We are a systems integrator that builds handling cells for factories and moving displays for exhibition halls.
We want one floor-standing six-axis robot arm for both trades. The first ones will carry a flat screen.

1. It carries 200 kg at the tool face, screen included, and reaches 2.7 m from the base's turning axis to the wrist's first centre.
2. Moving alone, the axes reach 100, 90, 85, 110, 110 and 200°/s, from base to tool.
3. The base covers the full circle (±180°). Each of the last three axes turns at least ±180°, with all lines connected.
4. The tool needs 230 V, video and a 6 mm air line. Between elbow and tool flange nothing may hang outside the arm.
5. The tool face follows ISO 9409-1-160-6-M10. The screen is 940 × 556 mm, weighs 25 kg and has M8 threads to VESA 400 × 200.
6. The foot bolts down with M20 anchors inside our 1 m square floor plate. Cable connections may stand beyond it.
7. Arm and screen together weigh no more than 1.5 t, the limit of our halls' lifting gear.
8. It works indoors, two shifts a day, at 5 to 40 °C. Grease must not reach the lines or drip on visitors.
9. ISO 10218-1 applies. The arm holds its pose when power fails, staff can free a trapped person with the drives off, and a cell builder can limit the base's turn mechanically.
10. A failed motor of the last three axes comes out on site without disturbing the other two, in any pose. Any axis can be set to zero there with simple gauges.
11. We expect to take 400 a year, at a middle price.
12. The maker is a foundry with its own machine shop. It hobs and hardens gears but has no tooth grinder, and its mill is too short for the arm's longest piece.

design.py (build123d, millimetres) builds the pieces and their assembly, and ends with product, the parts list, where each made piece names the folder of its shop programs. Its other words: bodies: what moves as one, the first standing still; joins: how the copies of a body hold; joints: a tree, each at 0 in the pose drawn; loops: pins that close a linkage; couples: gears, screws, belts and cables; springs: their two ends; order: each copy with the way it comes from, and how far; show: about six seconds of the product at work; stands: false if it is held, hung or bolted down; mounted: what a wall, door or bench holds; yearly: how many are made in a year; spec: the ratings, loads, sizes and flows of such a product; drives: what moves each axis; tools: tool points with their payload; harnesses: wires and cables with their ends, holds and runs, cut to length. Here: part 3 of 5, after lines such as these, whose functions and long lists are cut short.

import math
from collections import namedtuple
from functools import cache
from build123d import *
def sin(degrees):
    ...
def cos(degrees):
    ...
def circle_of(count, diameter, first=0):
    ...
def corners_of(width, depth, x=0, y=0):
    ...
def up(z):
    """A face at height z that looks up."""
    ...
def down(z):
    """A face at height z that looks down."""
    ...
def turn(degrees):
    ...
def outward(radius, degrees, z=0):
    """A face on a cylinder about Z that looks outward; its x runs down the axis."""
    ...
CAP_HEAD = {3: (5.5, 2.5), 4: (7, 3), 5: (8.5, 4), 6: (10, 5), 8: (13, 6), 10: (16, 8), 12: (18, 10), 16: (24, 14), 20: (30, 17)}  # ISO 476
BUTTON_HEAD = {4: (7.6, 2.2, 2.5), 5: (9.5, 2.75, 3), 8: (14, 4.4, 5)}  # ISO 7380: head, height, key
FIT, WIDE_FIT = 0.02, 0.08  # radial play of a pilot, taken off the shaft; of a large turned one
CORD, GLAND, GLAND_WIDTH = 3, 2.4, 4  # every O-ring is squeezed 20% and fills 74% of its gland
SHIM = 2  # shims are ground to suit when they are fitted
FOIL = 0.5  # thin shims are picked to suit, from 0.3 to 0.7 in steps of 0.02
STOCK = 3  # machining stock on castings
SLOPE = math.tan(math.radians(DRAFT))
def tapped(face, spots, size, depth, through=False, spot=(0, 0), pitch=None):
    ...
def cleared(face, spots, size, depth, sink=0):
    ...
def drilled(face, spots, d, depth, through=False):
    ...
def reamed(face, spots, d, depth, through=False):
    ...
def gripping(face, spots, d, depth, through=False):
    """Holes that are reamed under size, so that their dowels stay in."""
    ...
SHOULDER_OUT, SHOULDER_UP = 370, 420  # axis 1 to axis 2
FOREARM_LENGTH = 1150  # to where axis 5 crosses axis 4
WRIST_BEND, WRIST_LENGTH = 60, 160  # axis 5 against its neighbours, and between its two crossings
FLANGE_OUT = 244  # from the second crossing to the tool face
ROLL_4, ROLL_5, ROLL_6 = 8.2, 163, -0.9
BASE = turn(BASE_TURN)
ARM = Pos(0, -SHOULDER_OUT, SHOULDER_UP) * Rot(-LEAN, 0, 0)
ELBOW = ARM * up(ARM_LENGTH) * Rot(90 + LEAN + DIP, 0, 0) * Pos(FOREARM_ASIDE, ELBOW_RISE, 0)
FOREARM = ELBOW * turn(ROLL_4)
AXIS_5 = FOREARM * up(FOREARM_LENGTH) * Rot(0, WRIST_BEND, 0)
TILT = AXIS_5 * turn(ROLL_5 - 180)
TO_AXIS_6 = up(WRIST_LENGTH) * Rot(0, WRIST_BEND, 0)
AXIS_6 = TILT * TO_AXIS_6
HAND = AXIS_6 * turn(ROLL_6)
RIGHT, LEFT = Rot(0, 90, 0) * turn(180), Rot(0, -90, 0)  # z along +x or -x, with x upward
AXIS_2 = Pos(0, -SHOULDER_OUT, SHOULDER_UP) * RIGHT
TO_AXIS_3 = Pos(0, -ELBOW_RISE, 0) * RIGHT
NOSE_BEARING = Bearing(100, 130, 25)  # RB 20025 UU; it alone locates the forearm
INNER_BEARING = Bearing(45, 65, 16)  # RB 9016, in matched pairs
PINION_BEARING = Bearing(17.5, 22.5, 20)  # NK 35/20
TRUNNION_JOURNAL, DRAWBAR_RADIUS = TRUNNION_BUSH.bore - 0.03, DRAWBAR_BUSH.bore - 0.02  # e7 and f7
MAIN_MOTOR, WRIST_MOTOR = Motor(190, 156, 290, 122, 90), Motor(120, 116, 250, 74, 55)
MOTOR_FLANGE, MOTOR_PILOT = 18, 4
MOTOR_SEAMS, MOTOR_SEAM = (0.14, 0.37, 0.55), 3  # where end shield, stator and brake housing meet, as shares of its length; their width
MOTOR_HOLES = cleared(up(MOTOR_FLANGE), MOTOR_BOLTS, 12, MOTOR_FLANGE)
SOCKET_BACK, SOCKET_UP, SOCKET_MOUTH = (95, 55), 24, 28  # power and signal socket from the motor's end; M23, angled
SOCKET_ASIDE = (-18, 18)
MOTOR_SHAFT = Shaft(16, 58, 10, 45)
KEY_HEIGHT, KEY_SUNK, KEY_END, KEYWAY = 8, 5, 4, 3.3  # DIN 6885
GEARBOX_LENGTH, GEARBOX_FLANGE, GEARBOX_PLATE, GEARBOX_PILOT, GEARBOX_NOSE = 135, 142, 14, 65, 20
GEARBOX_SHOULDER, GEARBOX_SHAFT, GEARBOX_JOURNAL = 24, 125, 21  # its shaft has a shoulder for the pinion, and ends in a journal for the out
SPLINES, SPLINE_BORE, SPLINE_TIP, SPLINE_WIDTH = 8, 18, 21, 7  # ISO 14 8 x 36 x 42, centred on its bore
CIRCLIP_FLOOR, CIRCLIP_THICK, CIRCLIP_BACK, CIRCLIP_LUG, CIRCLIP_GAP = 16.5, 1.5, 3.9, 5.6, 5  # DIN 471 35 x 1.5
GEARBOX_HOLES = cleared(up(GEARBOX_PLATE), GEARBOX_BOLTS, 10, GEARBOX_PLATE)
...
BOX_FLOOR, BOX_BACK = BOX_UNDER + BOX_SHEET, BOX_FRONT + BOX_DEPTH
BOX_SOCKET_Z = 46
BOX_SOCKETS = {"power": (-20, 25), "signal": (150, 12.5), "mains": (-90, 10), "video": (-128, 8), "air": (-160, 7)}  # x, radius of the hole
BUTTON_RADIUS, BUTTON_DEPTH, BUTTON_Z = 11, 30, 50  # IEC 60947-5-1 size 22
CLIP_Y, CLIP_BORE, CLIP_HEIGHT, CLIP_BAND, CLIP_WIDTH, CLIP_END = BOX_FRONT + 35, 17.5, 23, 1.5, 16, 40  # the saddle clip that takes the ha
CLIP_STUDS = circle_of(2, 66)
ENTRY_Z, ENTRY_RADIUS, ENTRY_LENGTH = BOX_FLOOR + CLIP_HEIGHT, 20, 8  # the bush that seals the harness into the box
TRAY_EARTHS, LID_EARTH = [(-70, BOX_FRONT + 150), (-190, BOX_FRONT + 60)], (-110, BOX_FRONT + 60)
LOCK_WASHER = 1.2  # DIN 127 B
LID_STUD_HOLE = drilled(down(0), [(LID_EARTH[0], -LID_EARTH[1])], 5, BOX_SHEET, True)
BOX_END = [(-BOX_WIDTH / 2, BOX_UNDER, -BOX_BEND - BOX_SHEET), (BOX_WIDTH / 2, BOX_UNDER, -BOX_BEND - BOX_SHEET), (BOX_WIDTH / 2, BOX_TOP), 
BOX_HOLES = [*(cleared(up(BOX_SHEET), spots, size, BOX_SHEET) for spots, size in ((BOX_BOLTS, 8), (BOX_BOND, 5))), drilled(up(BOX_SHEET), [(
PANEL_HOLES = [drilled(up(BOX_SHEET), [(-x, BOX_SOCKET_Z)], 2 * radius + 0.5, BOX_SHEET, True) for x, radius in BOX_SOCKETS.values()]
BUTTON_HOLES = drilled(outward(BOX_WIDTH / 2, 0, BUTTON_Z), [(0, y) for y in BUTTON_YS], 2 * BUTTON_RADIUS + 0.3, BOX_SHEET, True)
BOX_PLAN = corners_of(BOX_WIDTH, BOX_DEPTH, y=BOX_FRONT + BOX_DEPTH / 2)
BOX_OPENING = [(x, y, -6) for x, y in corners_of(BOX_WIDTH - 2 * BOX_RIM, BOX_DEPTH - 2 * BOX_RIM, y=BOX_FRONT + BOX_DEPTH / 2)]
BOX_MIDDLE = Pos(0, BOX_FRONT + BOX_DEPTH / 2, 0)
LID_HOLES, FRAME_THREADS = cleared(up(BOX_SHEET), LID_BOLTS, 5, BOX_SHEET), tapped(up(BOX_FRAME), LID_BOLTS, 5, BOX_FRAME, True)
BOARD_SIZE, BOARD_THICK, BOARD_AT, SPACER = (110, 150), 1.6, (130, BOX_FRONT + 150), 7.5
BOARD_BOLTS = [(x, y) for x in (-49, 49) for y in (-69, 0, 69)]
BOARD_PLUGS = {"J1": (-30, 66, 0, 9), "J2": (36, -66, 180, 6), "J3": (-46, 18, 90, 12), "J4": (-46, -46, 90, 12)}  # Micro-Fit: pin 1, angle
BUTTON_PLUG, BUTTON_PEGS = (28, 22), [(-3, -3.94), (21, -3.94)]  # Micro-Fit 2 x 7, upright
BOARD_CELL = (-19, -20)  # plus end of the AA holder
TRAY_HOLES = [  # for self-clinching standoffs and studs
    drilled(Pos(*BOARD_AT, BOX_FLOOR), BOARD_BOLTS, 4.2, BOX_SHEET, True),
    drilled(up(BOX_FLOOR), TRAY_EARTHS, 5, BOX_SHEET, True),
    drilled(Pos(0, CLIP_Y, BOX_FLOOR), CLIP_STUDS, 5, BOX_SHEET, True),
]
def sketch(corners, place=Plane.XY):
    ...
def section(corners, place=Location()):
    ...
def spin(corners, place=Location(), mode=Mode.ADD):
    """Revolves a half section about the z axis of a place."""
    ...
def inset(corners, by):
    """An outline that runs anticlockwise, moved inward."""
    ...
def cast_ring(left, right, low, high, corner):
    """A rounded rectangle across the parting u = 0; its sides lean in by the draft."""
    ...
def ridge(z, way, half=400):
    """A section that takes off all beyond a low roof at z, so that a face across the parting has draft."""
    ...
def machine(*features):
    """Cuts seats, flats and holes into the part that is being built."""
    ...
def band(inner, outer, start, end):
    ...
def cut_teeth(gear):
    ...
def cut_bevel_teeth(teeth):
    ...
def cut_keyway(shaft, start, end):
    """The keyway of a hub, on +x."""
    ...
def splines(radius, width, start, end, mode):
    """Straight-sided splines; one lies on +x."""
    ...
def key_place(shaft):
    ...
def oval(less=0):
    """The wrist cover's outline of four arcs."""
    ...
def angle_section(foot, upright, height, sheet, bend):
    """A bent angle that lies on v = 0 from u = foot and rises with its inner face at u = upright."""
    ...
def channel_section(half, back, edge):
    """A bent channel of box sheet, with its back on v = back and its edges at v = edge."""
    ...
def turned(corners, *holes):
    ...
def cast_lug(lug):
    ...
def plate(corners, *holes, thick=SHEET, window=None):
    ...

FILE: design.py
def neck(wall=0):
    return [sketch(cast_ring(left + 1.1 * wall, right - 1.4 * wall, front + 1.4 * wall, back - 1.1 * wall, corner - 1.2 * wall), up(z - wall * (z == NECK_ROWS[0][0]))) for z, left, right, front, back, corner in NECK_ROWS]


@cache
def column_body():
    with BuildPart() as deck:
        extrude(sketch(DECK_OUTLINE, up(120)), DECK - 100, dir=(0, 0, 1))
        extrude(section(ridge(DECK + STOCK + 6, 1)), 300, both=True, mode=Mode.SUBTRACT)
    with BuildPart() as outrigger:
        extrude(section(OUTRIGGER, Pos(0, OUTRIGGER_Y, 0)), 30, both=True)
        half = OUTRIGGER_THICK / 2
        extrude(sketch([(0, -half - 8), (400, -half + 0.5), (400, half - 0.5), (0, half + 8)], Pos(0, OUTRIGGER_Y, 0)), 300, dir=(0, 0, 1), mode=Mode.INTERSECT)
        for z in OUTRIGGER_RIBS:
            cast_lug(Lug(Pos(0, OUTRIGGER_Y, z) * RIGHT, [(-13, 0), (13, 0), (13, half + 15, -12), (-13, half + 15, -12)], 0, OUTRIGGER[1][0] - 1))
    with BuildPart() as barrel:
        spin(BARREL_2_SECTION, AXIS_2)
        with Locations(*BUFFERS_2):
            Box(400, 100, 20, align=(Align.CENTER, Align.CENTER, Align.MIN), mode=Mode.SUBTRACT)
    with BuildPart() as hood:
        spin([(150, BELL_END - 20), (166, BELL_END - 20), (163, HOOD_END), (150, HOOD_END)], AXIS_2)
        plan = [(100, -HOOD_HALF), (HOOD_END - 1, 12 - HOOD_HALF, -30), (HOOD_END - 1, HOOD_HALF - 12, -30), (100, HOOD_HALF)]
        extrude(sketch(plan, Pos(0, -SHOULDER_OUT, SHOULDER_UP)), 200, dir=(0, 0, 1), mode=Mode.INTERSECT)
    with BuildPart() as body:
        spin(TABLE_SECTION)
        loft(neck())
        add([deck.part, outrigger.part, barrel.part, hood.part])
        for lug in COLUMN_LUGS:
            cast_lug(lug)
    return body.part


@cache
def column_room():
    with BuildPart() as room:
        loft(neck(COLUMN_WALL))
        extrude(sketch(inset(DECK_OUTLINE, COLUMN_WALL), up(100)), DECK_UNDER - 100, dir=(0, 0, 1))
        spin(GEAR_DOME, mode=Mode.SUBTRACT)
        extrude(sketch(band(-80, 80, 205, 260), up(95)), 55, dir=(0, 0, 1), mode=Mode.SUBTRACT)  # ties the back wall to the dome
        spin(band(0, BARREL_2 - 4, -160, 20), AXIS_2, Mode.SUBTRACT)
        spin([(0, 20), (208, 20), (196, 70), (167, BELL_END), (0, BELL_END)], AXIS_2, Mode.SUBTRACT)
        spin(band(0, 54, -82, 0), MOTOR_1, Mode.SUBTRACT)
        spin(band(0, 40, -69, 60), MOTOR_1)  # the pinion's well
        spin(TABLE_HOLLOW)
    return room.part


def make_column():
    with BuildPart() as column:
        add(column_body())
        add(column_room(), mode=Mode.SUBTRACT)
        spin(BARREL_2_HOLLOW, AXIS_2, Mode.SUBTRACT)
        machine(*COLUMN_UNDER, *COLUMN_TOP, *COLUMN_LEFT, *COLUMN_RIGHT, *COLUMN_SLANTED, *COLUMN_DATUMS)
    return column.part


def arm_sections(rows, wall=0):
    """The arm is parted on y = 0, the plane of both its axes."""
    return [sketch(cast_ring(front + wall, back - 1.1 * wall, -inner + 1.1 * wall, -outer - 1.1 * wall, max(corner - wall, 5)), up(z) * turn(90)) for z, outer, inner, front, back, corner in rows]


def crank_rib(mode):
    """The rib that carries the balancer's pin."""
    side = [(-CRANK_BOSS - 5, -CRANK), (CRANK_BOSS + 5, -CRANK), (CRANK_BOSS, CRANK_BOSS, -CRANK_BOSS + 1), (-CRANK_BOSS, CRANK_BOSS, -CRANK_BOSS + 1)]
    with BuildPart(mode=Mode.PRIVATE) as rib:
        extrude(sketch(side, CRANK_FACE * up(10)), 175, dir=(1, 0, 0))
        extrude(sketch(cast_ring(-250, 250, 166, -BALANCER_X - 25 + STOCK + 4, 5), turn(90)), 70, both=True, mode=Mode.INTERSECT)
    add(rib.part, mode=mode)


def arm_hubs(mode):
    for hub, radius, _, _ in ARM_HUBS:
        with BuildPart(mode=Mode.PRIVATE) as disc:
            spin([(0, -20), (radius, -20), (radius, ARM_FLANGE + 1, -10), (0, ARM_FLANGE + 6)], hub)
            extrude(section(ridge(-CARRIER_PILOT - 2 - radius * SLOPE, -1), hub * turn(90)), 300, both=True, mode=Mode.SUBTRACT)
        add(disc.part, mode=mode)
    for post in POSTS:
        spin([(0, -36), (POST_BOSS + 3, -35), (POST_BOSS, STOCK), (0, STOCK + 0.5)], post, mode)


@cache
def arm_body():
    with BuildPart() as body:
        loft(arm_sections(ARM_ROWS))
        arm_hubs(Mode.ADD)
        crank_rib(Mode.ADD)
        for x0, x1, z0, z1, front, back in ARM_LUGS:
            lug = [(x0, z0), (x1, z0, -12), (x1, z1, -12), (x0, z1)]
            loft([section(inset(lug, abs(y) * SLOPE), Pos(0, y, 0)) for y in sorted({front, max(front, 0), back})], ruled=True)
        *_, z0, z1, front, back = SHOULDER_STOP
        loft([sketch(cast_ring(front - out, back + out, z0 - out / 2, z1 + out, max(out, 0) + 2), Plane.YZ.offset(x)) for x, out in STOP_BLEND])
    return body.part


@cache
def arm_room():
    with BuildPart() as bulkhead:
        extrude(section(STOP_BULKHEAD), 300, both=True)
        extrude(sketch(BULKHEAD_WINDOW), 400, dir=(0, 0, 1), mode=Mode.SUBTRACT)
    with BuildPart() as room:
        loft(arm_sections(ARM_ROWS[2:-2], ARM_WALL))
        add(bulkhead.part, mode=Mode.SUBTRACT)
        arm_hubs(Mode.SUBTRACT)
        crank_rib(Mode.SUBTRACT)
        for hub, _, window, _ in ARM_HUBS:
            spin([(0, ARM_FLANGE + STOCK), (window, ARM_FLANGE + STOCK, -6), (window, 250), (0, 250)], hub)
    return room.part


CRANK_CORE = band(0, CRANK_BORE - 4, -140, 40)


def make_lower_arm():
    with BuildPart() as arm:
        add(arm_body())
        add(arm_room(), mode=Mode.SUBTRACT)
        spin(CRANK_CORE, CRANK_FACE, Mode.SUBTRACT)
        machine(*ARM_INSIDE, *ARM_OUTSIDE, *ARM_HOLES, *ARM_DATUMS)
    return arm.part


@cache
def cradle_body():
    with BuildPart() as body:
        for corners, half in ((FORK, FORK_HALF), (CRADLE_SOLE, FOOT_HALF)):
            loft([section(inset(corners, abs(y) * SLOPE), Pos(0, y, 0)) for y in (-half, 0, half)], ruled=True)
    return body.part


def make_cradle():
    with BuildPart() as cradle:
        add(cradle_body())
        machine(*CRADLE_UNDER, *FORK_SEATS[0], *FORK_SEATS[1], CRADLE_HOLES)
    return cradle.part


@cache
def elbow_body():
    with BuildPart() as case:
        extrude(sketch(GEAR_CASE, up(CASE_BACK - STOCK)), CASE_FRONT - CASE_BACK + 12, dir=(0, 0, 1))
        extrude(section(ridge(CASE_FRONT + 4, 1)), 300, both=True, mode=Mode.SUBTRACT)
    with BuildPart() as barrel:
        spin(BARREL_3_SECTION, TO_AXIS_3)
        with Locations(BUFFER_3):
            Box(130, 100, 20, align=(Align.CENTER, Align.CENTER, Align.MIN), mode=Mode.SUBTRACT)
    with BuildPart() as body:
        spin(DRUM_SECTION)
        add([case.part, barrel.part])
        cast_lug(BUFFER_3_BACK)
        cast_lug(BUFFER_4_PAD)
    return body.part


@cache
def elbow_room():
    """The gear case and the drum, joined by the forearm's tunnel."""
    with BuildPart() as room:
        extrude(sketch(inset(GEAR_CASE, ELBOW_WALL), up(CASE_BACK + 26)), CASE_FRONT - CASE_BACK - 40, dir=(0, 0, 1))
        extrude(sketch(inset(GEAR_CASE, CASE_LIP), up(CASE_BACK - 55)), 90, dir=(0, 0, 1))
        spin(DRUM_HOLLOW)
        spin(band(0, BARREL_3 - 3, -300, 300), TO_AXIS_3, Mode.SUBTRACT)
        for spot in PINION_SPOTS:
            spin(band(0, PINION_BOSS, PINION_BOSS_FACE - STOCK, PINION_BOSS_END), spot, Mode.SUBTRACT)
            spin(band(0, PINION_BEARING.outer - STOCK, PINION_BOSS_FACE - 2 * STOCK, PINION_BOSS_FACE + PINION_BEARING.width - STOCK), spot)
        spin(TUNNEL)
    return room.part


@cache
def elbow_motor_room():
    with BuildPart() as room:
        spin(MOTOR_3_HOLLOW, TO_AXIS_3)
        spin(TUNNEL_WALL, mode=Mode.SUBTRACT)
        spin(REDUCER_3_HOLLOW, TO_AXIS_3)
    return room.part

def make_elbow_housing():
    with BuildPart() as housing:
        add(elbow_body())
        add([elbow_room(), elbow_motor_room()], mode=Mode.SUBTRACT)
        machine(*ELBOW_FRONT, *ELBOW_BACK, *ELBOW_LEFT, *ELBOW_RIGHT, *ELBOW_SLANTED, BUFFER_4_THREADS, *ELBOW_DATUMS)
    return housing.part


def mitre(window, z):
    """Takes the outside of a wrist body's bend off, to a low cone."""
    spin([(0, z + 2), (150, z + 2 - 150 * SLOPE), (150, z + 60), (0, z + 60)], window, Mode.SUBTRACT)


def window_core(window):
    extrude(window * up(-WRIST_WALL - 6) * oval(OVAL_RIM), 60, dir=Plane(window).z_dir)


@cache
def wrist_housing_body():
    with BuildPart() as body:
        spin(HOUSING_NECK, TO_FOREARM)
        split(bisect_by=Plane.XY.offset(90), keep=Keep.BOTTOM)
        spin(HOUSING_BELL)
        mitre(HOUSING_WINDOW, STOCK)
    return body.part


@cache
def wrist_housing_room():
    with BuildPart() as room:
        spin(HOUSING_NECK_HOLLOW, TO_FOREARM)
        spin(HOUSING_BELL_HOLLOW)
        mitre(HOUSING_WINDOW, -WRIST_WALL - 1)
        window_core(HOUSING_WINDOW)
    return room.part


def make_wrist_housing():
    with BuildPart() as housing:
        add(wrist_housing_body())
        add(wrist_housing_room(), mode=Mode.SUBTRACT)
        for corners, place in HOUSING_TURNED:
            spin(corners, place, Mode.SUBTRACT)
        machine(*HOUSING_THREADS, HOUSING_DATUM, HOUSING_PORT)
    return housing.part


@cache
def wrist_body_body():
    with BuildPart() as body:
        spin(BODY_BARREL, TO_AXIS_6)
        split(bisect_by=Plane.XY.offset(100), keep=Keep.TOP)
        spin(BODY_FOOT)
        mitre(BODY_WINDOW, STOCK)
    return body.part


@cache
def wrist_body_room():
    with BuildPart() as room:
        spin(BODY_BARREL_HOLLOW, TO_AXIS_6)
        split(bisect_by=Plane.XY.offset(BODY_WEB + 5), keep=Keep.TOP)
        spin(BODY_FOOT_HOLLOW)
        extrude(sketch(GREASE_WAY, TO_AXIS_6 * turn(PORT_ANGLE) * up(PORT_AT + 8)), PORT_AT - 18, dir=-Plane(TO_AXIS_6).z_dir)
        mitre(BODY_WINDOW, -WRIST_WALL)
        window_core(BODY_WINDOW)
    return room.part


def make_wrist_body():
    with BuildPart() as body:
        add(wrist_body_body())
        add(wrist_body_room(), mode=Mode.SUBTRACT)
        for corners, place in BODY_TURNED:
            spin(corners, place, Mode.SUBTRACT)
        machine(*BODY_HOLES, *BODY_ZEROS, BODY_PORT, BODY_VENT)
    return body.part


def guide_bend(radius):
    with BuildPart() as bend:
        with BuildSketch(Plane.XY.offset(GUIDE_STRAIGHT)):
            Circle(radius)
        revolve(axis=Axis((GUIDE_BEND, 0, GUIDE_STRAIGHT), (0, -1, 0)), revolution_arc=WRIST_BEND)
        for end in GUIDE_ENDS:
            spin(band(0, radius, GUIDE_STRAIGHT, GUIDE_END + STOCK), end)
    return bend.part


def line_guide_body():
    with BuildPart() as body:
        add(guide_bend(GUIDE_BORE + GUIDE_WALL))
        for end in GUIDE_ENDS:
            spin([(0, GUIDE_COLLAR - 2), (GUIDE_BOSS, GUIDE_COLLAR), (GUIDE_BOSS, GUIDE_END + STOCK), (0, GUIDE_END + STOCK)], end)
    return body.part


def make_line_guide():
    with BuildPart() as guide:
        add(line_guide_body())
        add(guide_bend(GUIDE_BORE), mode=Mode.SUBTRACT)
        for end in GUIDE_ENDS:
            spin(GUIDE_TURNED, end, Mode.SUBTRACT)
    return guide.part


# ---------------------------------------------------------------- Gears


def wheel(blank, gear, *holes):
    with BuildPart() as part:
        revolve(section(blank), Axis.Z)
        cut_teeth(gear)
        machine(*holes)
    return part.part


def bevel(blank, teeth, *holes):
    with BuildPart() as part:
        revolve(section(blank), Axis.Z)
        cut_bevel_teeth(teeth)
        machine(*holes)
    return part.part


def make_centre_gear():
    return wheel(CENTRE_BLANK, CENTRE_GEAR, CENTRE_HOLES)


def make_column_pinion():
    with BuildPart() as pinion:
        revolve(section(PINION_1_BLANK), Axis.Z)
        cut_teeth(PINION_1)
        cut_keyway(MOTOR_SHAFT, 0, MOTOR_SHAFT.length)
        machine(PINION_1_THREAD)
    return pinion.part


WHEEL_4_DOWEL_HOLES = reamed(down(WHEEL_4.start), WHEEL_4_DOWELS, 8, QUILL_END - WHEEL_4.start, True)
QUILL_DOWEL_HOLES = gripping(down(QUILL_END), WHEEL_4_DOWELS, 8, 13)


def make_forearm_wheel():
    return wheel(WHEEL_4_BLANK, WHEEL_4, WHEEL_4_HOLES, WHEEL_4_DOWEL_HOLES)


def make_middle_wheel():
    return wheel(WHEEL_5_BLANK, WHEEL_5, WHEEL_5_HOLES, WHEEL_5_DOWEL_HOLES)


def make_inner_wheel():
    return wheel(WHEEL_6_BLANK, WHEEL_6, WHEEL_6_HOLES, WHEEL_6_DOWEL_HOLES)


def make_splined_pinion(gear):
    with BuildPart() as pinion:
        revolve(section(pinion_blank(gear)), Axis.Z)
        cut_teeth(gear)
        splines(SPLINE_TIP, SPLINE_WIDTH, 0, PINION_LENGTH, Mode.SUBTRACT)
    return pinion.part


def make_outer_bevel_gear():
    return bevel(OUTER_BEVEL, OUTER_TEETH, OUTER_BEVEL_HOLES, OUTER_BEVEL_DOWEL_HOLES)


def make_inner_bevel_gear():
    return bevel(INNER_BEVEL, INNER_TEETH, INNER_BEVEL_HOLES, INNER_BEVEL_DOWEL_HOLES)


# ---------------------------------------------------------------- Turned and sawn pieces


def tube(size):
    with BuildPart() as part:
        with BuildSketch():
            Circle(size.radius)
            Circle(size.radius - size.wall, mode=Mode.SUBTRACT)
        extrude(amount=size.end - size.start)
    return part.part


def spring(size):
    return tube(Tube(size.outer / 2, size.wire, 0, SPRING_FITTED))


def make_cable_sleeve():
    return turned(SLEEVE)


def make_long_post():
    return turned(post_section(LONG_POST[0]), *post_seats(LONG_POST[1]), *post_holes(LONG_POST[1]))


def make_short_post():
    return turned(post_section(SHORT_POST[0]), *post_seats(SHORT_POST[1]), *post_holes(SHORT_POST[1]))


def make_balancer_head():
    return turned(HEAD, *HEAD_TRUNNIONS[0], *HEAD_TRUNNIONS[1], HEAD_LOCKS, *HEAD_THREADS)


def make_balancer_can():
    return turned(CAN, *CAN_HOLES)


def make_balancer_lid():
    return turned(CAN_LID, CAN_JACK, *CAN_LID_THREADS)


def make_spring_seat():
    return turned(SPRING_SEAT)


def make_drawbar():
    return turned(band(0, DRAWBAR_RADIUS, 0, DRAWBAR_LENGTH), *DRAWBAR_THREADS)


def make_drawbar_stud():
    return turned(DRAWBAR_STUD)


def make_outer_spring():
    return spring(OUTER_SPRING)


def make_inner_spring():
    return spring(INNER_SPRING)


def make_trunnion():
    return turned(TRUNNION, TRUNNION_THREAD)


def make_crank_pin():
    return turned(CRANK_PIN, CRANK_PIN_THREAD)


def make_keeper():
    return turned(KEEPER, KEEPER_HOLE)


def make_seal_cap():
    return turned(SEAL_CAP, SEAL_CAP_HOLES)


def make_nose_liner():
    return turned(NOSE_LINER_RING, NOSE_LINER_HOLES)


def make_rear_liner():
    return turned(REAR_LINER_RING)


def make_quill_spacer():
    return turned(QUILL_SPACER)


def make_forearm_quill():
    return turned(QUILL, QUILL_THREADS, QUILL_DOWEL_HOLES, QUILL_DATUM)


def make_forearm_tube():
    return tube(FOREARM_TUBE)


def make_forearm_flange():
    return turned(FRONT_FLANGE, FRONT_FLANGE_HOLES)


def make_middle_shaft_tail():
    return turned(MIDDLE_TAIL, *MIDDLE_TAIL_HOLES)


def make_middle_shaft_tube():
    return tube(MIDDLE_TUBE)


def make_middle_shaft_head():
    return turned(MIDDLE_HEAD, *MIDDLE_HEAD_HOLES)


def make_inner_shaft_end():
    return turned(INNER_END, *INNER_END_HOLES)


def make_inner_shaft_tube():
    return tube(INNER_TUBE)


def make_idler_hub():
    return turned(IDLER_HUB, *IDLER_HOLES[0], *IDLER_HOLES[1])


def make_ring_nut():
    return turned(BEARING_RING, *RING_SPANNER_HOLES, RING_LOCK)


def make_zero_pin():
    return turned(ZERO_PIN, ZERO_PIN_HOLE)


def make_output_hub():
    return turned(OUTPUT_HUB, *OUTPUT_HUB_END, OUTPUT_HUB_HOLES)


def make_line_cap():
    return turned(LINE_CAP, LINE_CAP_HOLES)


def make_outlet_drum():
    return turned(OUTLET_DRUM, OUTLET_HOLES, OUTLET_THREADS, *OUTLET_PORTS, *SKIRT_THREADS)


def make_drum_skirt():
    return turned(SKIRT, *SKIRT_HOLES)


def make_tool_flange():
    return turned(TOOL_FLANGE, TOOL_FLANGE_HOLES, *TOOL_FACE, TOOL_DATUM)


# ---------------------------------------------------------------- Sheet and plate


def make_gear_cover():
    with BuildPart() as cover:
        extrude(sketch(GEAR_CASE), COVER_THICK, dir=(0, 0, 1))
        Hole(COVER_BORE)
        machine(*COVER_FEATURES)
    return cover.part


def make_cover_gasket():
    with BuildPart() as gasket:
        extrude(sketch(GEAR_CASE), COVER_GASKET, dir=(0, 0, 1))
        extrude(sketch(inset(GEAR_CASE, CASE_LIP)), COVER_GASKET, dir=(0, 0, 1), mode=Mode.SUBTRACT)
        with Locations(*COVER_BOLTS, *COVER_DOWELS):
            Hole(COVER_HOLES.d / 2)
    return gasket.part


def make_forearm_shim():
    return turned(band(*FOREARM_SHIM, 0, SHIM))


def make_shaft_shim():
    return turned(band(*SHAFT_SHIM, 0, SHIM))


def make_mesh_shim():
    return turned(band(*MESH_SHIM, 0, FOIL))


def make_race_shim():
    return turned(band(*RACE_SHIM, 0, FOIL))


def make_wrist_gasket():
    with BuildPart() as gasket:
        extrude(oval(), OVAL_GASKET, dir=(0, 0, 1))
        extrude(oval(OVAL_RIM), OVAL_GASKET, dir=(0, 0, 1), mode=Mode.SUBTRACT)
        machine(OVAL_HOLES)
    return gasket.part

def make_wrist_cover():
    with BuildPart() as cover:
        extrude(oval(), OVAL_THICK, dir=(0, 0, 1))
        machine(OVAL_HOLES)
    return cover.part


def make_channel_cover():
    with BuildPart() as cover:
        extrude(sketch(CHANNEL_COVER), CHANNEL_SHEET, dir=(0, 0, 1))
        machine(CHANNEL_COVER_HOLES)
    return cover.part


def make_rating_plate():
    with BuildPart() as label:
        with BuildSketch():
            RectangleRounded(*RATING_PLATE[:2], 3)
        extrude(amount=RATING_PLATE[2])
    return label.part


COLUMN_PLATE_HOLES = [cleared(up(SHEET), CONDUIT_PLATE_BOLTS, 8, SHEET), cleared(up(SHEET), COLUMN_CLAMPS, 10, SHEET)]
SIDE_PLATE_HOLES = [cleared(down(0), [(x, -y) for x, y in SIDE_PLATE_BOLTS], 8, SHEET), cleared(up(SHEET), SIDE_CLAMPS, 10, SHEET)]
TOP_PLATE_HOLES = [cleared(down(0), [(x, -y) for x, y in TOP_PLATE_BOLTS], 8, SHEET), cleared(up(SHEET), [TOP_CLAMP], 10, SHEET), *(drilled(up(SHEET), [spot], 2 * BOX_SOCKETS[name][1] + 0.5, SHEET, True) for name, spot in TOP_SOCKETS.items())]
SHELF_HOLES = [cleared(up(SHEET), SHELF_BOLTS, 8, SHEET), cleared(FILTER_AT * up(SHEET - DECK), FILTER_BOLTS, 6, SHEET), drilled(FILTER_AT * up(SHEET - DECK), FILTER_PORTS.spots, 22, SHEET, True), tapped(AIR_UNIT * up(-DECK), AIR_BOLTS, 6, SHEET, True)]


def make_column_plate():
    return plate(COLUMN_PLATE, *COLUMN_PLATE_HOLES)


def make_side_plate():
    return plate(SIDE_PLATE, *SIDE_PLATE_HOLES)


def make_top_plate():
    return plate(TOP_PLATE, *TOP_PLATE_HOLES)


def make_shelf():
    return plate(SHELF, *SHELF_HOLES)


# Angles: the foot lies on z = 0 from x = foot, the upright's inner face stands at x = upright
Angle = namedtuple("Angle", "foot upright height width sheet bend holes windows head", defaults=[(), ()])  # windows in the upright, and a head on it: (y, z)
MAST_AT = Pos(MAST_BOLTS[0][0] + 15, 0, DECK) * turn(-90)
MAST = Angle(-125, -TRUNK_CLAMP.height - SHEET - MAST_STEM, MAST_NECK, BRACKET_WIDTH, SHEET, BRACKET_BEND, [cleared(up(SHEET), [(-110, -15), (-110, 15)], 8, SHEET), tapped(outward(-TRUNK_CLAMP.height - MAST_STEM, 0), [(-z, y) for y, z in MAST_CLAMPS], 8, SHEET, True)], head=MAST_HEAD)
SCREEN_ADAPTER = Angle(ADAPTER_FRONT, ADAPTER_BACK, ADAPTER_LENGTH, ADAPTER_WIDTH, SHEET, ADAPTER_BEND, [ADAPTER_HOLES, ADAPTER_BORE, ADAPTER_VESA, reamed(up(SHEET), TOOL_DOWEL, 10, SHEET, True)], ADAPTER_WINDOWS)


def angle(size):
    with BuildPart() as part:
        extrude(section(angle_section(size.foot, size.upright, size.height, size.sheet, size.bend)), size.width / 2, both=True)
        fillet(part.edges().filter_by(Axis.Z).group_by(Axis.X)[0], size.sheet)
        if size.head:
            extrude(sketch(size.head, Plane.YZ.offset(size.upright)), size.sheet, dir=(1, 0, 0))
        else:
            fillet(part.edges().filter_by(Axis.X).group_by(Axis.Z)[-1], size.sheet)
        for window in size.windows:
            extrude(sketch(window, Plane.YZ.offset(size.upright)), size.sheet, dir=(1, 0, 0), mode=Mode.SUBTRACT)
        machine(*size.holes)
    return part.part


def make_cable_mast():
    return angle(MAST)


def make_screen_adapter():
    return angle(SCREEN_ADAPTER)


def make_box_tray():
    with BuildPart() as tray:
        extrude(section(channel_section(BOX_WIDTH / 2, BOX_UNDER, BOX_TOP), BOX_MIDDLE), BOX_DEPTH / 2 - BOX_SHEET, both=True)
        machine(BUTTON_HOLES, *TRAY_HOLES)
    return tray.part


def make_box_front():
    return plate(BOX_END, *BOX_HOLES, thick=BOX_SHEET)


def make_box_panel():
    return plate(BOX_END, *PANEL_HOLES, thick=BOX_SHEET)


def make_box_frame():
    return plate(BOX_PLAN, FRAME_THREADS, thick=BOX_FRAME, window=BOX_OPENING)


def make_box_gasket():
    return plate(BOX_PLAN, LID_HOLES, thick=BOX_GASKET, window=BOX_OPENING)


def make_box_lid():
    return plate(BOX_PLAN, LID_HOLES, LID_STUD_HOLE, thick=BOX_SHEET)


def make_brake_board():
    with BuildPart() as board:
        with BuildSketch():
            Rectangle(*BOARD_SIZE)
            with Locations(*BOARD_BOLTS):
                Circle(1.6, mode=Mode.SUBTRACT)
            with Locations(*(Pos(x, y, 0) * turn(way) * Pos(peg, 4.32, 0) for x, y, way, columns in BOARD_PLUGS.values() for peg in (2.16, 3 * columns - 5.14))):
                Circle(1.5, mode=Mode.SUBTRACT)
            with Locations(BUTTON_PLUG), Locations(*BUTTON_PEGS):
                Circle(0.51, mode=Mode.SUBTRACT)
            with Locations(BOARD_CELL), Locations((-6, 2.75), (6, 49.23)):
                Circle(1.32, mode=Mode.SUBTRACT)
        extrude(amount=BOARD_THICK)
    return board.part


# ---------------------------------------------------------------- Bought pieces


def hex_socket(z, across, depth):
    extrude(sketch(circle_of(6, across / cos(30)), up(z)), depth, dir=(0, 0, -1), mode=Mode.SUBTRACT)


@cache
def make_screw(standard, size, length):
    shank = [(0, -length), (size / 2, -length, min(0.6, 0.12 * size)), (size / 2, 0)]
    with BuildPart() as screw:
        if standard == "ISO4762":
            head, key = CAP_HEAD[size]
            spin([*shank, (head / 2, 0), (head / 2, size, size / 10), (0, size)])
            hex_socket(size, key, 0.55 * size)
        elif standard == "ISO7380":
            head, height, key = BUTTON_HEAD[size]
            spin([*shank, (head / 2, 0), (head / 2, 0.15 * height), (0.42 * head, 0.55 * height), (0.22 * head, height), (0, height)])
            hex_socket(height, key, 0.6 * height)
        else:
            spin([*shank, (0, 0)])
            hex_socket(0, size / 2, size / 2)
    return screw.part


def make_dowel(d, length):
    return turned([(0, 0), (d / 2, 0, 0.6), (d / 2, length, 0.6), (0, length)])


def make_key(shaft):
    with BuildPart() as key:
        with BuildSketch():
            SlotOverall(shaft.key_length, shaft.key_width)
        extrude(amount=KEY_HEIGHT)
    return key.part


def make_grease_plug():
    with BuildPart() as plug:
        spin([(0, -12), (8, -12, 1), (8, 0), (11, 0), (11, 5, 0.5), (0, 5)])
        hex_socket(5, 8, 7.5)
    return plug.part


def raceway(size, play):
    """The line between a bearing's rings; the row of balls or rollers is a ridge on the inner one"""
    middle, half, ball = (size.bore + size.outer) / 2, size.width / 2, min(size.outer - size.bore, size.width) / 4
    if size.cone is not None:
        return [(middle + 0.8 * ball + play + (half - z) * sin(size.cone), z) for z in (0, size.width)]
    side = middle + (0.5 if play else -0.5)
    return [(side, 0), (side, half - ball + side - middle - play), (middle + ball + play, half), (side, half + ball - side + middle + play), (side, size.width)]


def make_outer_ring(size, *holes):
    return turned([(size.outer, size.width, 1), (size.outer, 0, 1), *raceway(size, 0.05)], *holes)


def make_inner_ring(size, *holes):
    return turned([(size.bore, size.width, 1), (size.bore, 0, 1), *raceway(size, 0)], *holes)


def make_seal(size, shaft=None):
    """A lip seal with its back on z = 0, and its lip on the shaft."""
    lip = shaft or size.bore
    shape = [(0.9, 0), (1, 0.1), (1, 0.9), (0.9, 1), (0.72, 1), (0.72, 0.3), (0.36, 0.3), (0.36, 0.95), (0.23, 0.95), (0, 0.72), (0.2, 0.28), (0.22, 0)]
    return turned([(lip + u * (size.outer - lip), v * size.width) for u, v in shape])


def make_bush(size, flange=0):
    collar = [(size.outer + 6, flange), (size.outer + 6, 0)] if flange else []
    return turned([(size.bore, -size.width, 0.5), (size.bore, flange, 0.8), *collar, (size.outer, 0), (size.outer, -size.width, 1)])


def make_o_ring(radius):
    with BuildPart() as ring:
        Torus(radius, CORD / 2)
    return ring.part


def reducer_levels(reducer):
    """Where the ring of pins starts and ends, and where the carrier ends."""
    return 34, round(0.7 * reducer.length), round(0.88 * reducer.length)


def case_holes(reducer):
    return cleared(down(reducer.front), reducer.case_bolts, 12, reducer.back - reducer.front)


def carrier_threads(reducer):
    return tapped(down(0), reducer.carrier_bolts, 16, 26)


def make_reducer_case(reducer):
    low, high, _ = reducer_levels(reducer)
    bore, pins, groove = reducer.carrier + 0.05, reducer.carrier - 12, reducer.back + O_RING_AT
    with BuildPart() as case:
        spin([(bore, CASE_SETBACK), (reducer.pilot, CASE_SETBACK, 1), (reducer.pilot, reducer.front), (reducer.flange, reducer.front, 1), (reducer.flange, reducer.back, 1), (reducer.pilot, reducer.back), (reducer.pilot, reducer.length - 4, 2), (bore, reducer.length - 4), (bore, high), (pins, high), (pins, low), (bore, low)])
        spin(band(reducer.pilot - GLAND, reducer.pilot + 1, groove - GLAND_WIDTH / 2, groove + GLAND_WIDTH / 2), mode=Mode.SUBTRACT)
        machine(case_holes(reducer))
    return case.part


def make_reducer_carrier(reducer):
    """Both carrier flanges, with the two cycloid discs, three cranks and three planets that ride in them."""
    low, high, end = reducer_levels(reducer)
    orbit, middle = (reducer.sun + reducer.carrier) / 2 - 4, (low + high) / 2
    with BuildPart() as carrier:
        spin([(reducer.hollow or 8, 0), (reducer.carrier, 0, 1), (reducer.carrier, low - 0.05), (reducer.hollow or 8, low - 0.05)])
        spin(band(reducer.sun + 0.05, reducer.carrier, high + 0.05, end))
        for throw, start, stop in ((2, low + 1, middle - 0.5), (-2, middle + 0.5, high - 1)):
            spin(band(reducer.sun + 8, reducer.carrier - 14.5, start, stop), Pos(throw, 0, 0))
        for x, y in circle_of(3, 2 * orbit):
            spin(band(0, 14, low - 1, end + 2), Pos(x, y, 0))
            spin(band(0, orbit - reducer.sun - 0.5, end + 2, reducer.length), Pos(x, y, 0))
        spin(band(reducer.sun, reducer.sun + 4.5, high + 4.9, high + 11.1), mode=Mode.SUBTRACT)
        machine(carrier_threads(reducer))
    return carrier.part


SUN_1_END = CENTRE_GEAR_Z + 3 - CARRIER_1_Z
SUN_1_THREADS = tapped(up(SUN_1_END), CENTRE_BOLTS, 6, 13)


def make_reducer_sun(reducer):
    _, high, _ = reducer_levels(reducer)
    face = reducer.length + MOTOR_WALL
    end = SUN_1_END if reducer.hollow else face - MOTOR_PILOT - 1
    with BuildPart() as sun:
        spin([(reducer.hollow, high - 8), (reducer.sun, high - 8), (reducer.sun, high + 5), (reducer.sun + 4, high + 5), (reducer.sun + 4, high + 11), (reducer.sun, high + 11), (reducer.sun, end, 1), (reducer.hollow, end)])
        if reducer.hollow:
            machine(SUN_1_THREADS)
        else:
            spin(band(0, MOTOR_SHAFT.radius, face - MOTOR_SHAFT.length - 1, end), mode=Mode.SUBTRACT)
            cut_keyway(MOTOR_SHAFT, face - MOTOR_SHAFT.length - 1, end)
    return sun.part


def motor_rooms(motor):
    """Radius, start and end of the rooms of rotor, brake and encoder."""
    return [(round(r * motor.body), round(a * motor.length), round(b * motor.length)) for r, a, b in ((0.28, 0.13, 0.6), (0.4, 0.66, 0.8), (0.22, 0.83, 0.95))]


def make_motor_stator(motor):
    half, cap = motor.body / 2, motor.length - 32
    with BuildPart() as stator:
        with BuildSketch():
            Rectangle(motor.flange, motor.flange)
            Circle(motor.corner, mode=Mode.INTERSECT)
        extrude(amount=MOTOR_FLANGE)
        extrude(sketch([(x, y, 0.14 * motor.body) for x, y in corners_of(motor.body, motor.body)]), cap, dir=(0, 0, 1))
        spin([(0, cap), (half - 7, cap), (half - 7, cap + MOTOR_SEAM), (half - 4, cap + MOTOR_SEAM), (half - 4, motor.length, -16), (0, motor.length)])
        for share in MOTOR_SEAMS:
            with BuildSketch(Plane.XY.offset(round(share * motor.length))):
                Rectangle(motor.flange, motor.flange)
                add(sketch([(x, y, 0.135 * motor.body) for x, y in corners_of(motor.body - MOTOR_SEAM, motor.body - MOTOR_SEAM)]), mode=Mode.SUBTRACT)
            extrude(amount=MOTOR_SEAM, mode=Mode.SUBTRACT)
        if motor is MAIN_MOTOR:
            spin([(0, 0), (motor.pilot, 0), (motor.pilot, -MOTOR_PILOT, 1), (0, -MOTOR_PILOT)])
            machine(MOTOR_HOLES)
        for radius, start, end in motor_rooms(motor):
            spin(band(0, radius, start, end), mode=Mode.SUBTRACT)
        spin(band(0, MOTOR_SHAFT.radius + 0.05, -MOTOR_PILOT, end), mode=Mode.SUBTRACT)
    return stator.part


def make_motor_rotor(motor):
    (radius, start, end), _, (_, _, last) = motor_rooms(motor)
    with BuildPart() as rotor:
        spin([(0, -MOTOR_SHAFT.length), (MOTOR_SHAFT.radius, -MOTOR_SHAFT.length, 1), (MOTOR_SHAFT.radius, last - 4), (0, last - 4)])
        spin(band(0, radius - 1, start + 0.1, end - 0.1))
        if motor is MAIN_MOTOR:
            add(key_place(MOTOR_SHAFT) * make_key(MOTOR_SHAFT), mode=Mode.SUBTRACT)
    return rotor.part


def make_motor_brake(motor):
    return turned(band(MOTOR_SHAFT.radius + 0.5, *motor_rooms(motor)[1]))


def make_motor_encoder(motor):
    return turned(band(MOTOR_SHAFT.radius + 0.5, *motor_rooms(motor)[2]))


def make_motor_socket():
    """It swivels on its foot; the mouth looks along +x."""
    with BuildPart() as socket:
        spin([(0, 0), (14, 0), (14, SOCKET_UP + 14, -8), (0, SOCKET_UP + 14)])
        spin(band(0, 11.5, 0, SOCKET_MOUTH), outward(0, 0, SOCKET_UP))
    return socket.part


def make_gearbox_case():
    with BuildPart() as case:
        with BuildSketch():
            RectangleRounded(GEARBOX_FLANGE, GEARBOX_FLANGE, 20)
        extrude(amount=GEARBOX_PLATE)
        spin([(0, -GEARBOX_NOSE), (GEARBOX_PILOT, -GEARBOX_NOSE, 1), (GEARBOX_PILOT, 0), (70, 0), (70, GEARBOX_LENGTH, 3), (0, GEARBOX_LENGTH)])
        spin([(0, -GEARBOX_NOSE), (30.05, -GEARBOX_NOSE), (30.05, 40), (58, 40), (58, 110), (17, 110), (17, GEARBOX_LENGTH), (0, GEARBOX_LENGTH)], mode=Mode.SUBTRACT)
        machine(GEARBOX_HOLES)
    return case.part


def make_gearbox_output():
    """The output shaft with its planet carrier."""
    sun, journal, end, groove = GEARBOX_LENGTH - MOTOR_SHAFT.length - 1, PINION_BEARING.bore - FIT, -GEARBOX_SHAFT - GEARBOX_JOURNAL, -GEARBOX_SHAFT - CIRCLIP_THICK - 0.1
    with BuildPart() as output:
        spin([(0, end), (journal, end, 1.5), (journal, groove), (CIRCLIP_FLOOR, groove), (CIRCLIP_FLOOR, -GEARBOX_SHAFT), (SPLINE_BORE, -GEARBOX_SHAFT), (SPLINE_BORE, -GEARBOX_SHOULDER, -1), (30, -GEARBOX_SHOULDER), (30, 40.1), (57, 40.1), (57, 109.9), (16.5, 109.9), (16.5, sun), (0, sun)])
        splines(SPLINE_TIP - 0.3, SPLINE_WIDTH, -GEARBOX_SHAFT, -GEARBOX_SHOULDER, Mode.ADD)
    return output.part


def make_circlip():
    across = CIRCLIP_GAP / 2 + 2.5
    with BuildPart() as ring:
        with BuildSketch():
            with Locations((0, 0.2 * CIRCLIP_BACK)):
                Circle(CIRCLIP_FLOOR + 0.8 * CIRCLIP_BACK)
            with Locations((0, -CIRCLIP_FLOOR)):
                RectangleRounded(3 * CIRCLIP_GAP, 2 * CIRCLIP_LUG - 1, 2)
                Rectangle(CIRCLIP_GAP, 2 * CIRCLIP_LUG, mode=Mode.SUBTRACT)
                with Locations((-across, -2), (across, -2)):
                    Circle(1.25, mode=Mode.SUBTRACT)
            Circle(CIRCLIP_FLOOR, mode=Mode.SUBTRACT)
        extrude(amount=CIRCLIP_THICK)
    return ring.part


def make_needle_bearing(size):
    return turned([(size.bore, 0, 0.5), (size.outer, 0, 0.5), (size.outer, size.width, 0.5), (size.bore, size.width, 0.5)])


def make_rod_end():
    """The eye's axis is x, its threaded neck points along +z."""
    half = EYE_HEAD / 2
    with BuildPart() as eye:
        spin([(0, 40), (half - 1, 40), (30, 62), (30, EYE_NECK, 2), (0, EYE_NECK)])
        spin([(0, -14), (37.5, -14), (37.5, -half), (EYE_RADIUS, -half, 3), (EYE_RADIUS, half, 3), (37.5, half), (37.5, 14), (0, 14)], RIGHT)
        Sphere(EYE_BALL + 0.05, rotation=(0, 90, 0), mode=Mode.SUBTRACT)
        spin(band(0, EYE_THREAD / 2, EYE_NECK - EYE_STUD, EYE_NECK), mode=Mode.SUBTRACT)
    return eye.part


def make_rod_end_ball():
    with BuildPart() as ball:
        Sphere(EYE_BALL)
        spin([(EYE_BORE, -EYE_WIDTH / 2, 1), (EYE_RADIUS, -EYE_WIDTH / 2), (EYE_RADIUS, EYE_WIDTH / 2), (EYE_BORE, EYE_WIDTH / 2, 1)], mode=Mode.INTERSECT)
    return ball.part


def make_buffer():
    with BuildPart() as buffer:
        Box(*BUFFER, align=(Align.CENTER, Align.CENTER, Align.MIN))
        fillet(buffer.edges().filter_by_position(Axis.Z, 1, BUFFER[2]), 12)
        machine(BUFFER_HOLES)
    return buffer.part


def clamp_ring(size, height, cuff=0):
    """A hinged ring; what it holds runs along x. A cuff guards the conduit against kinking."""
    half = size.width / 2
    guard = [(size.bore + 1, -half - cuff), (size.bore + 8, -half - cuff), (size.outer - 10, -half - cuff / 2), (size.outer - 10, -half)] if cuff else [(size.bore, -half, 1)]
    spin([*guard, (size.outer, -half, -3), (size.outer, half, -3), (size.bore, half, 1), *([(size.bore, -half)] if cuff else [])], outward(0, 0, height))


def make_cable_clamp(size, stem=0):
    top = size.height + stem - size.bore - 2
    with BuildPart() as clamp:
        spin([(0, -CLAMP_STUD), (4, -CLAMP_STUD, 0.5), (4, 0), (7.5, 0), (7.5, top), (0, top)])
        clamp_ring(size, size.height + stem)
    return clamp.part


def make_conduit_clamp(size, cuff=0):
    with BuildPart() as clamp:
        spin(band(0, CLAMP_FOOT, 0, size.height - size.bore - 1.5))
        clamp_ring(size, size.height, cuff)
        spin(band(0, 5, 0, CLAMP_THREAD), mode=Mode.SUBTRACT)
    return clamp.part


def make_clip_band():
    """What it holds runs along y."""
    inside, outside = CLIP_HEIGHT, CLIP_HEIGHT + CLIP_BAND
    right = [(inside, CLIP_HEIGHT + inside, 0.1 - inside), (inside, 0, -2.5), (CLIP_END, 0), (CLIP_END, CLIP_BAND), (outside, CLIP_BAND, -1), (outside, CLIP_HEIGHT + outside, 0.1 - outside)]
    with BuildPart() as saddle:
        extrude(section([*right, *((-u, *rest) for u, *rest in reversed(right))]), CLIP_WIDTH / 2, both=True)
        machine(cleared(up(CLIP_BAND), CLIP_STUDS, 5, CLIP_BAND))
    return saddle.part


def make_clip_liner():
    return turned(band(CLIP_BORE, CLIP_HEIGHT + 0.3, -CLIP_WIDTH / 2 - 2, CLIP_WIDTH / 2 + 2))


def make_line_bush():
    return turned([(LINE_CLAMP.bore, 0, 2), (HOLLOW + 0.5, 0, 1), (HOLLOW + 0.5, LINE_BUSH_LENGTH, 1), (LINE_CLAMP.bore, LINE_BUSH_LENGTH, 2)])


def make_entry_bush():
    """Its collar lies on z = 0, inside the box."""
    return turned([(CLIP_BORE, -BOX_SHEET, 0.5), (ENTRY_RADIUS + 1, -BOX_SHEET, 0.5), (ENTRY_RADIUS + 1, 0), (ENTRY_RADIUS + 2.5, 0), (ENTRY_RADIUS + 2.5, ENTRY_LENGTH - BOX_SHEET, 1), (CLIP_BORE, ENTRY_LENGTH - BOX_SHEET, 1)])


def make_button():
    """Its cap lies sunk in a guard ring, outside the box."""
    return turned([(0, -BUTTON_DEPTH), (9, -BUTTON_DEPTH, 1), (9, -BULKHEAD_IN), (BUTTON_RADIUS, -BULKHEAD_IN, 1), (BUTTON_RADIUS, 0), (15, 0), (15, 12, 1), (12, 12), (12, 8), (0, 8)])


def make_outlet_socket():
    with BuildPart() as socket:
        spin([(0, -14), (10, -14, 1), (10, 0), (11.5, 0), (11.5, 24, 1), (9, 24), (9, 22.5), (0, 22.5)])
        extrude(sketch(circle_of(6, 27)), 8, dir=(0, 0, 1))
    return socket.part


BULKHEAD_IN, BULKHEAD_OUT = 14, 26


def make_bulkhead(radius):
    """A feed-through with its collar on z = 0, outside the box."""
    return turned([(0, -BULKHEAD_IN), (radius, -BULKHEAD_IN, 1), (radius, 0), (radius + 5, 0), (radius + 5, 4, 1), (radius, 4), (radius, BULKHEAD_OUT, 1), (radius - 3, BULKHEAD_OUT), (radius - 3, BULKHEAD_OUT - 2), (0, BULKHEAD_OUT - 2)])


def make_nut(size, across, height):
    with BuildPart() as nut:
        with BuildSketch():
            RegularPolygon(across / 2, 6, major_radius=False)
            Circle(size / 2, mode=Mode.SUBTRACT)
        extrude(amount=height)
    return nut.part


def make_bulkhead_nut(radius):
    return make_nut(2 * radius, 2 * radius + 6, 5)


def make_stud():
    return turned([(0, 0), (2.5, 0), (2.5, 12, 0.6), (0, 12)])


def make_lock_washer():
    return turned(band(2.55, 4.6, 0, LOCK_WASHER))


def make_spacer():
    return turned(band(1.5, 2.1, 0, BOX_SHEET + SPACER))


def make_air_regulator():
    with BuildPart() as regulator:
        with BuildSketch():
            RectangleRounded(106, 60, 6)
        extrude(amount=6)
        Cylinder(20, 30, align=(Align.CENTER, Align.CENTER, Align.MIN))
        with BuildSketch(Plane.XY.offset(28)):
            RectangleRounded(72, 48, 8)
        extrude(amount=64)
        with Locations((56, 0, 70)):
            Box(56, 28, 28)
        machine(AIR_HOLES, *AIR_PORTS)
    return regulator.part


def make_air_gauge():
    return turned([(0, -8), (G_QUARTER[0] / 2, -8, 1), (G_QUARTER[0] / 2, 0), (10, 0), (10, 13), (42, 13, 2), (42, 32, -4), (33, 32), (33, 27), (0, 27)])


def make_air_fitting():
    with BuildPart() as fitting:
        spin([(0, -8), (G_QUARTER[0] / 2, -8, 1), (G_QUARTER[0] / 2, 0), (9, 0), (9, FITTING_LENGTH, 2), (0, FITTING_LENGTH)])
        extrude(sketch(circle_of(6, 28), up(10)), 14, dir=(0, 0, 1))
    return fitting.part


def make_push_in_fitting():
    with BuildPart() as fitting:
        spin([(0, -7), (G_QUARTER[0] / 2, -7, 1), (G_QUARTER[0] / 2, 0), (5.9, 0), (5.9, PUSH_IN_LENGTH, 0.5), (0, PUSH_IN_LENGTH)])
        extrude(sketch(circle_of(6, 16 / cos(30))), 5.5, dir=(0, 0, 1))
        Hole(2)
    return fitting.part


def make_air_filter():
    with BuildPart() as block:
        Box(*FILTER_SIZE, align=(Align.CENTER, Align.CENTER, Align.MAX))
        fillet(block.edges().filter_by(Axis.Y), 6)
        with Locations((0, -FILTER_SIZE[1] / 2, -FILTER_SIZE[2] / 2)):
            with GridLocations(22, 0, 4, 1):
                Box(3, 8, FILTER_SIZE[2], mode=Mode.SUBTRACT)
        machine(FILTER_THREADS, FILTER_PORTS)
    return block.part


def make_screen():
    front = Plane(SCREEN_FRONT)
    with BuildPart() as screen:
        with BuildSketch(front):
            RectangleRounded(SCREEN_WIDTH, SCREEN_HEIGHT, 8)
        extrude(amount=SCREEN_RIM)
        with BuildSketch(front):
            RectangleRounded(SCREEN_WIDTH - 220, SCREEN_HEIGHT - 100, 20)
        extrude(amount=SCREEN_DEPTH)
        with BuildSketch(front):
            Rectangle(SCREEN_WIDTH - 2 * BEZEL, SCREEN_HEIGHT - 2 * BEZEL)
        extrude(amount=GLASS_SUNK + GLASS_THICK, mode=Mode.SUBTRACT)
        chamfer(screen.edges().group_by(Axis.X)[0], 4)
        machine(SCREEN_THREADS)
    return screen.part


def make_screen_glass():
    with BuildPart() as glass:
        with BuildSketch():
            Rectangle(SCREEN_WIDTH - 2 * (BEZEL + GLASS_ROOM), SCREEN_HEIGHT - 2 * (BEZEL + GLASS_ROOM))
        extrude(amount=GLASS_THICK)
    return glass.part


# ---------------------------------------------------------------- Places


def in_mesh(wheel_angle, direction, wheel_teeth, pinion_teeth):
    """The angle of a pinion that lies in that direction from its wheel."""
    return direction + 180 + 180 / pinion_teeth - (wheel_angle - direction) * wheel_teeth / pinion_teeth


def heads(frame, *holes):
    """Where screws bear in those holes."""
    return [frame * h.face * Pos(x, y, -h.sink) for h in holes for x, y in h.spots]


def dowels(frames, holes):
    """Where the dowels stand that pin a gear to its hub through those holes."""
    return [place * up(-holes.depth - DOWEL_SUNK) for frame in frames for place in heads(frame, holes)]


def sockets(place, motor, side, swivel):
    return [place * outward(motor.body / 2, side, motor.length - back) * Pos(0, aside, 0) * turn(swivel) for back, aside in zip(SOCKET_BACK, SOCKET_ASIDE)]


JOINT_1 = up(CARRIER_1_Z)
ROTOR_1 = Pos(MOTOR_1.position) * turn(in_mesh(0, MOTOR_1_ANGLE, CENTRE_TEETH, PINION_1_TEETH))
PINION_1_AT = ROTOR_1 * up(CENTRE_GEAR_Z - 2 - DECK)
MAIN_MOTORS = [MOTOR_1, MOTOR_2, ELBOW * MOTOR_3]
MAIN_ROTORS = [ROTOR_1, *MAIN_MOTORS[1:]]
MIDDLE_ROLL, INNER_ROLL = ROLL_4 + ROLL_5 - 180 - 180 / OUTER_TEETH, ROLL_4 + ROLL_5 - 180 + ROLL_6
MIDDLE, INNER, IDLER = ELBOW * turn(MIDDLE_ROLL), ELBOW * turn(INNER_ROLL), TILT * turn(ROLL_6 - 180 / INNER_TEETH)
AT_WRIST = down(FOREARM_LENGTH)
COVER = ELBOW * up(COVER_BACK)
GEARBOXES = [COVER * place for place in GEARBOX_PLACES.values()]
WRIST_MOTORS = [place * up(GEARBOX_LENGTH) for place in GEARBOXES]
PINION_AXES = [ELBOW * spot * turn(in_mesh(ROLL_4, way, WHEEL_TEETH[axis], PINION_TEETH[axis])) for spot, (axis, way) in zip(PINION_SPOTS, PINION_ANGLES.items())]
SHAFT_SHOULDERS = [axis * up(COVER_BACK + GEARBOX_SHOULDER) for axis in PINION_AXES]
OUTER_BEVELS = [MIDDLE * AT_WRIST, TILT]
INNER_BEVELS = [INNER * AT_WRIST, IDLER, IDLER * down(WRIST_LENGTH), HAND]
HEAD_BEARING_PLACE = ELBOW * AT_WRIST * up(FRONT_BEARING_AT)
MIDDLE_BEARINGS = [ELBOW * up(REAR_BEARING_AT), ELBOW * up(WHEEL_BEARING_AT)]
GUIDE_BEARINGS = [place * up(INNER_WEB) for place in INNER_BEVELS]
INNER_BEARINGS = [place * up(INNER_BEARING_AT + k * INNER_BEARING.width) for place in OUTER_BEVELS for k in (0, 1)]
LINE_GUIDES = [AXIS_5, TILT * down(WRIST_LENGTH)]
BUFFERS = [*BUFFERS_2, ELBOW * BUFFER_3, ELBOW * BUFFER_4]
HAND_BEARING_PLACE = up(HAND_BEARING_AT)
SHAFT_SHIMS = [place * up(-SHIM) for place in (HEAD_BEARING_PLACE, *MIDDLE_BEARINGS)]
WRIST_WINDOWS = [AXIS_5 * HOUSING_WINDOW, TILT * BODY_WINDOW]
WRIST_COVERS = [place * up(GASKET_SQUEEZED) for place in WRIST_WINDOWS]
LINE_CAP_AT = COVER * down(0)
LINE_BUSHES = [LINE_CAP_AT, HAND * up(LINE_BUSH_AT)]
TOOL = HAND * up(FLANGE_OUT)
EYE = BALANCER * up(EYE_Z)
KEEPER_AT = ARM * CRANK_FACE * up(PIN_COLLAR + EYE_WIDTH)
ELBOW_PLATES = COVER * up(-SHEET)
MOTOR_SOCKETS = [
    sockets(MAIN_MOTORS[0], MAIN_MOTOR, -90, -90),
    sockets(MAIN_MOTORS[1], MAIN_MOTOR, 0, -90),
    sockets(MAIN_MOTORS[2], MAIN_MOTOR, 180, 180),
    sockets(WRIST_MOTORS[0], WRIST_MOTOR, 90, 0),
    sockets(WRIST_MOTORS[1], WRIST_MOTOR, -90, 0),
    sockets(WRIST_MOTORS[2], WRIST_MOTOR, -90, 0),
]
POST_PLACES = [heads(ARM * post, *post_seats(places)) for post, (_, places) in zip(POSTS, (LONG_POST, SHORT_POST, SHORT_POST))]
ON_POST = turn(90)
LARGE_CLAMPS = [Pos(*COLUMN_CLAMPS[0], DECK + SHEET) * turn(COLUMN_CLAMP_ANGLE), POST_PLACES[0][1] * ON_POST * turn(7), POST_PLACES[1][1] * ON_POST * turn(4), COVER * Pos(*SIDE_CLAMPS[0], 0) * turn(SIDE_CLAMP_ANGLES[0])]
SMALL_CLAMPS = [Pos(*COLUMN_CLAMPS[1], DECK + SHEET) * turn(COLUMN_CLAMP_ANGLE), POST_PLACES[0][0] * ON_POST * turn(-14), POST_PLACES[1][0] * ON_POST * turn(-7)]
GUIDE_RING_AT = POST_PLACES[2][1] * ON_POST

ENTRY_CLAMP_AT = ELBOW_PLATES * Pos(*SIDE_CLAMPS[1], 0) * turn(SIDE_CLAMP_ANGLES[1]) * down(0)
END_CLAMP_AT = COVER * Pos(*TOP_CLAMP, 0) * turn(TOP_CLAMP_ANGLE)
ON_PLATES = [LARGE_CLAMPS[0], SMALL_CLAMPS[0], LARGE_CLAMPS[3], ENTRY_CLAMP_AT, END_CLAMP_AT]
ON_POSTS = [*LARGE_CLAMPS[1:3], *SMALL_CLAMPS[1:], GUIDE_RING_AT]
MAST_CLAMP_PLACES = [place * turn(angle) for place, angle in zip(heads(MAST_AT, MAST.holes[1]), MAST_CLAMP_ANGLES)]
DECK_CLAMP_AT = heads(Location(), DECK_CLAMP_THREAD)[0]
*COVER_CLAMP_PLACES, LINE_CLAMP_AT = (COVER * Pos(x, y, 0) * turn(angle) * down(0) for (x, y), angle in zip(COVER_CLAMPS, COVER_CLAMP_ANGLES))
LID_AT = BASE * up(LID_UNDER)
EARTH_STUDS = [*(BASE * Pos(x, y, BOX_FLOOR) for x, y in TRAY_EARTHS), *heads(LID_AT, LID_STUD_HOLE)]
BOND_AT = heads(BASE * BOX_FACE, BOX_HOLES[1])[0]
CHANNEL_COVER_AT = BASE * up(CHANNEL_RECESS - CHANNEL_SHEET)
CLIP_AT = BASE * Pos(0, CLIP_Y, BOX_FLOOR)
ENTRY_AT = heads(BASE * BOX_FACE, BOX_HOLES[2])[0]
BUTTONS = heads(BASE, BUTTON_HOLES)
BULKHEADS = {name: BASE * Pos(x, BOX_BACK, BOX_SOCKET_Z) * Rot(-90, 0, 0) for name, (x, _) in BOX_SOCKETS.items()}
TOOL_INLETS = {name: [BULKHEADS[name], ELBOW_PLATES * Pos(x, y, 0) * down(0)] for name, (x, y) in TOP_SOCKETS.items()}
OUTLETS = dict(zip(OUTLET_ANGLES, heads(HAND, *OUTLET_PORTS)))
*AIR_FITTINGS, GAUGE = heads(AIR_UNIT, *AIR_PORTS)
FILTER_FITTINGS = heads(FILTER_AT, FILTER_PORTS)
GREASE_PLUGS = [*heads(Location(), DECK_PORT, BARREL_2_PORT, DOME_PORT), *heads(ARM, *HUB_PORTS), *heads(ELBOW, BARREL_3_PORT), *heads(COVER, COVER_PORTS), *heads(AXIS_5, HOUSING_PORT), *heads(TILT, BODY_PORT)]

O_RINGS = {  # radius of the cord's middle, places
    **{f"{name} O-ring": (reducer.pilot - GLAND + CORD / 2, [joint * up(reducer.back + O_RING_AT)]) for name, reducer, joint in (("Base", REDUCER_1, JOINT_1), ("Shoulder", REDUCER_2, JOINT_2), ("Elbow", REDUCER_3, ELBOW * JOINT_3))},
    "Sleeve O-ring": (SLEEVE_FLANGE - CORD / 2, [JOINT_1 * up(-GLAND / 2)]),
    "Motor O-ring": (MAIN_MOTOR.pilot - CORD / 2, [MOTOR_1 * up(-MOTOR_PILOT - GLAND / 2)]),
    "Hub O-ring": (HUB_GLAND - CORD / 2, [ARM * hub * up(GLAND / 2) for hub in (HUB_2, HUB_3)]),
    "Cap O-ring": (NOSE_BEARING.outer + CORD / 2, [ELBOW * up(NOSE_FACE - GLAND / 2)]),
    "Gearbox O-ring": (GEARBOX_PILOT + CORD / 2, [place * up(-GLAND / 2) for place in GEARBOXES]),
    "Wrist O-ring": (WRIST_PILOT - GLAND + CORD / 2, [FOREARM * AT_WRIST * up(WRIST_O_RING_AT)]),
    "Hand O-ring": (BODY_BORE + GLAND_WIDTH - CORD / 2, [AXIS_6 * up(HAND_BEARING_AT - GLAND / 2)]),
}
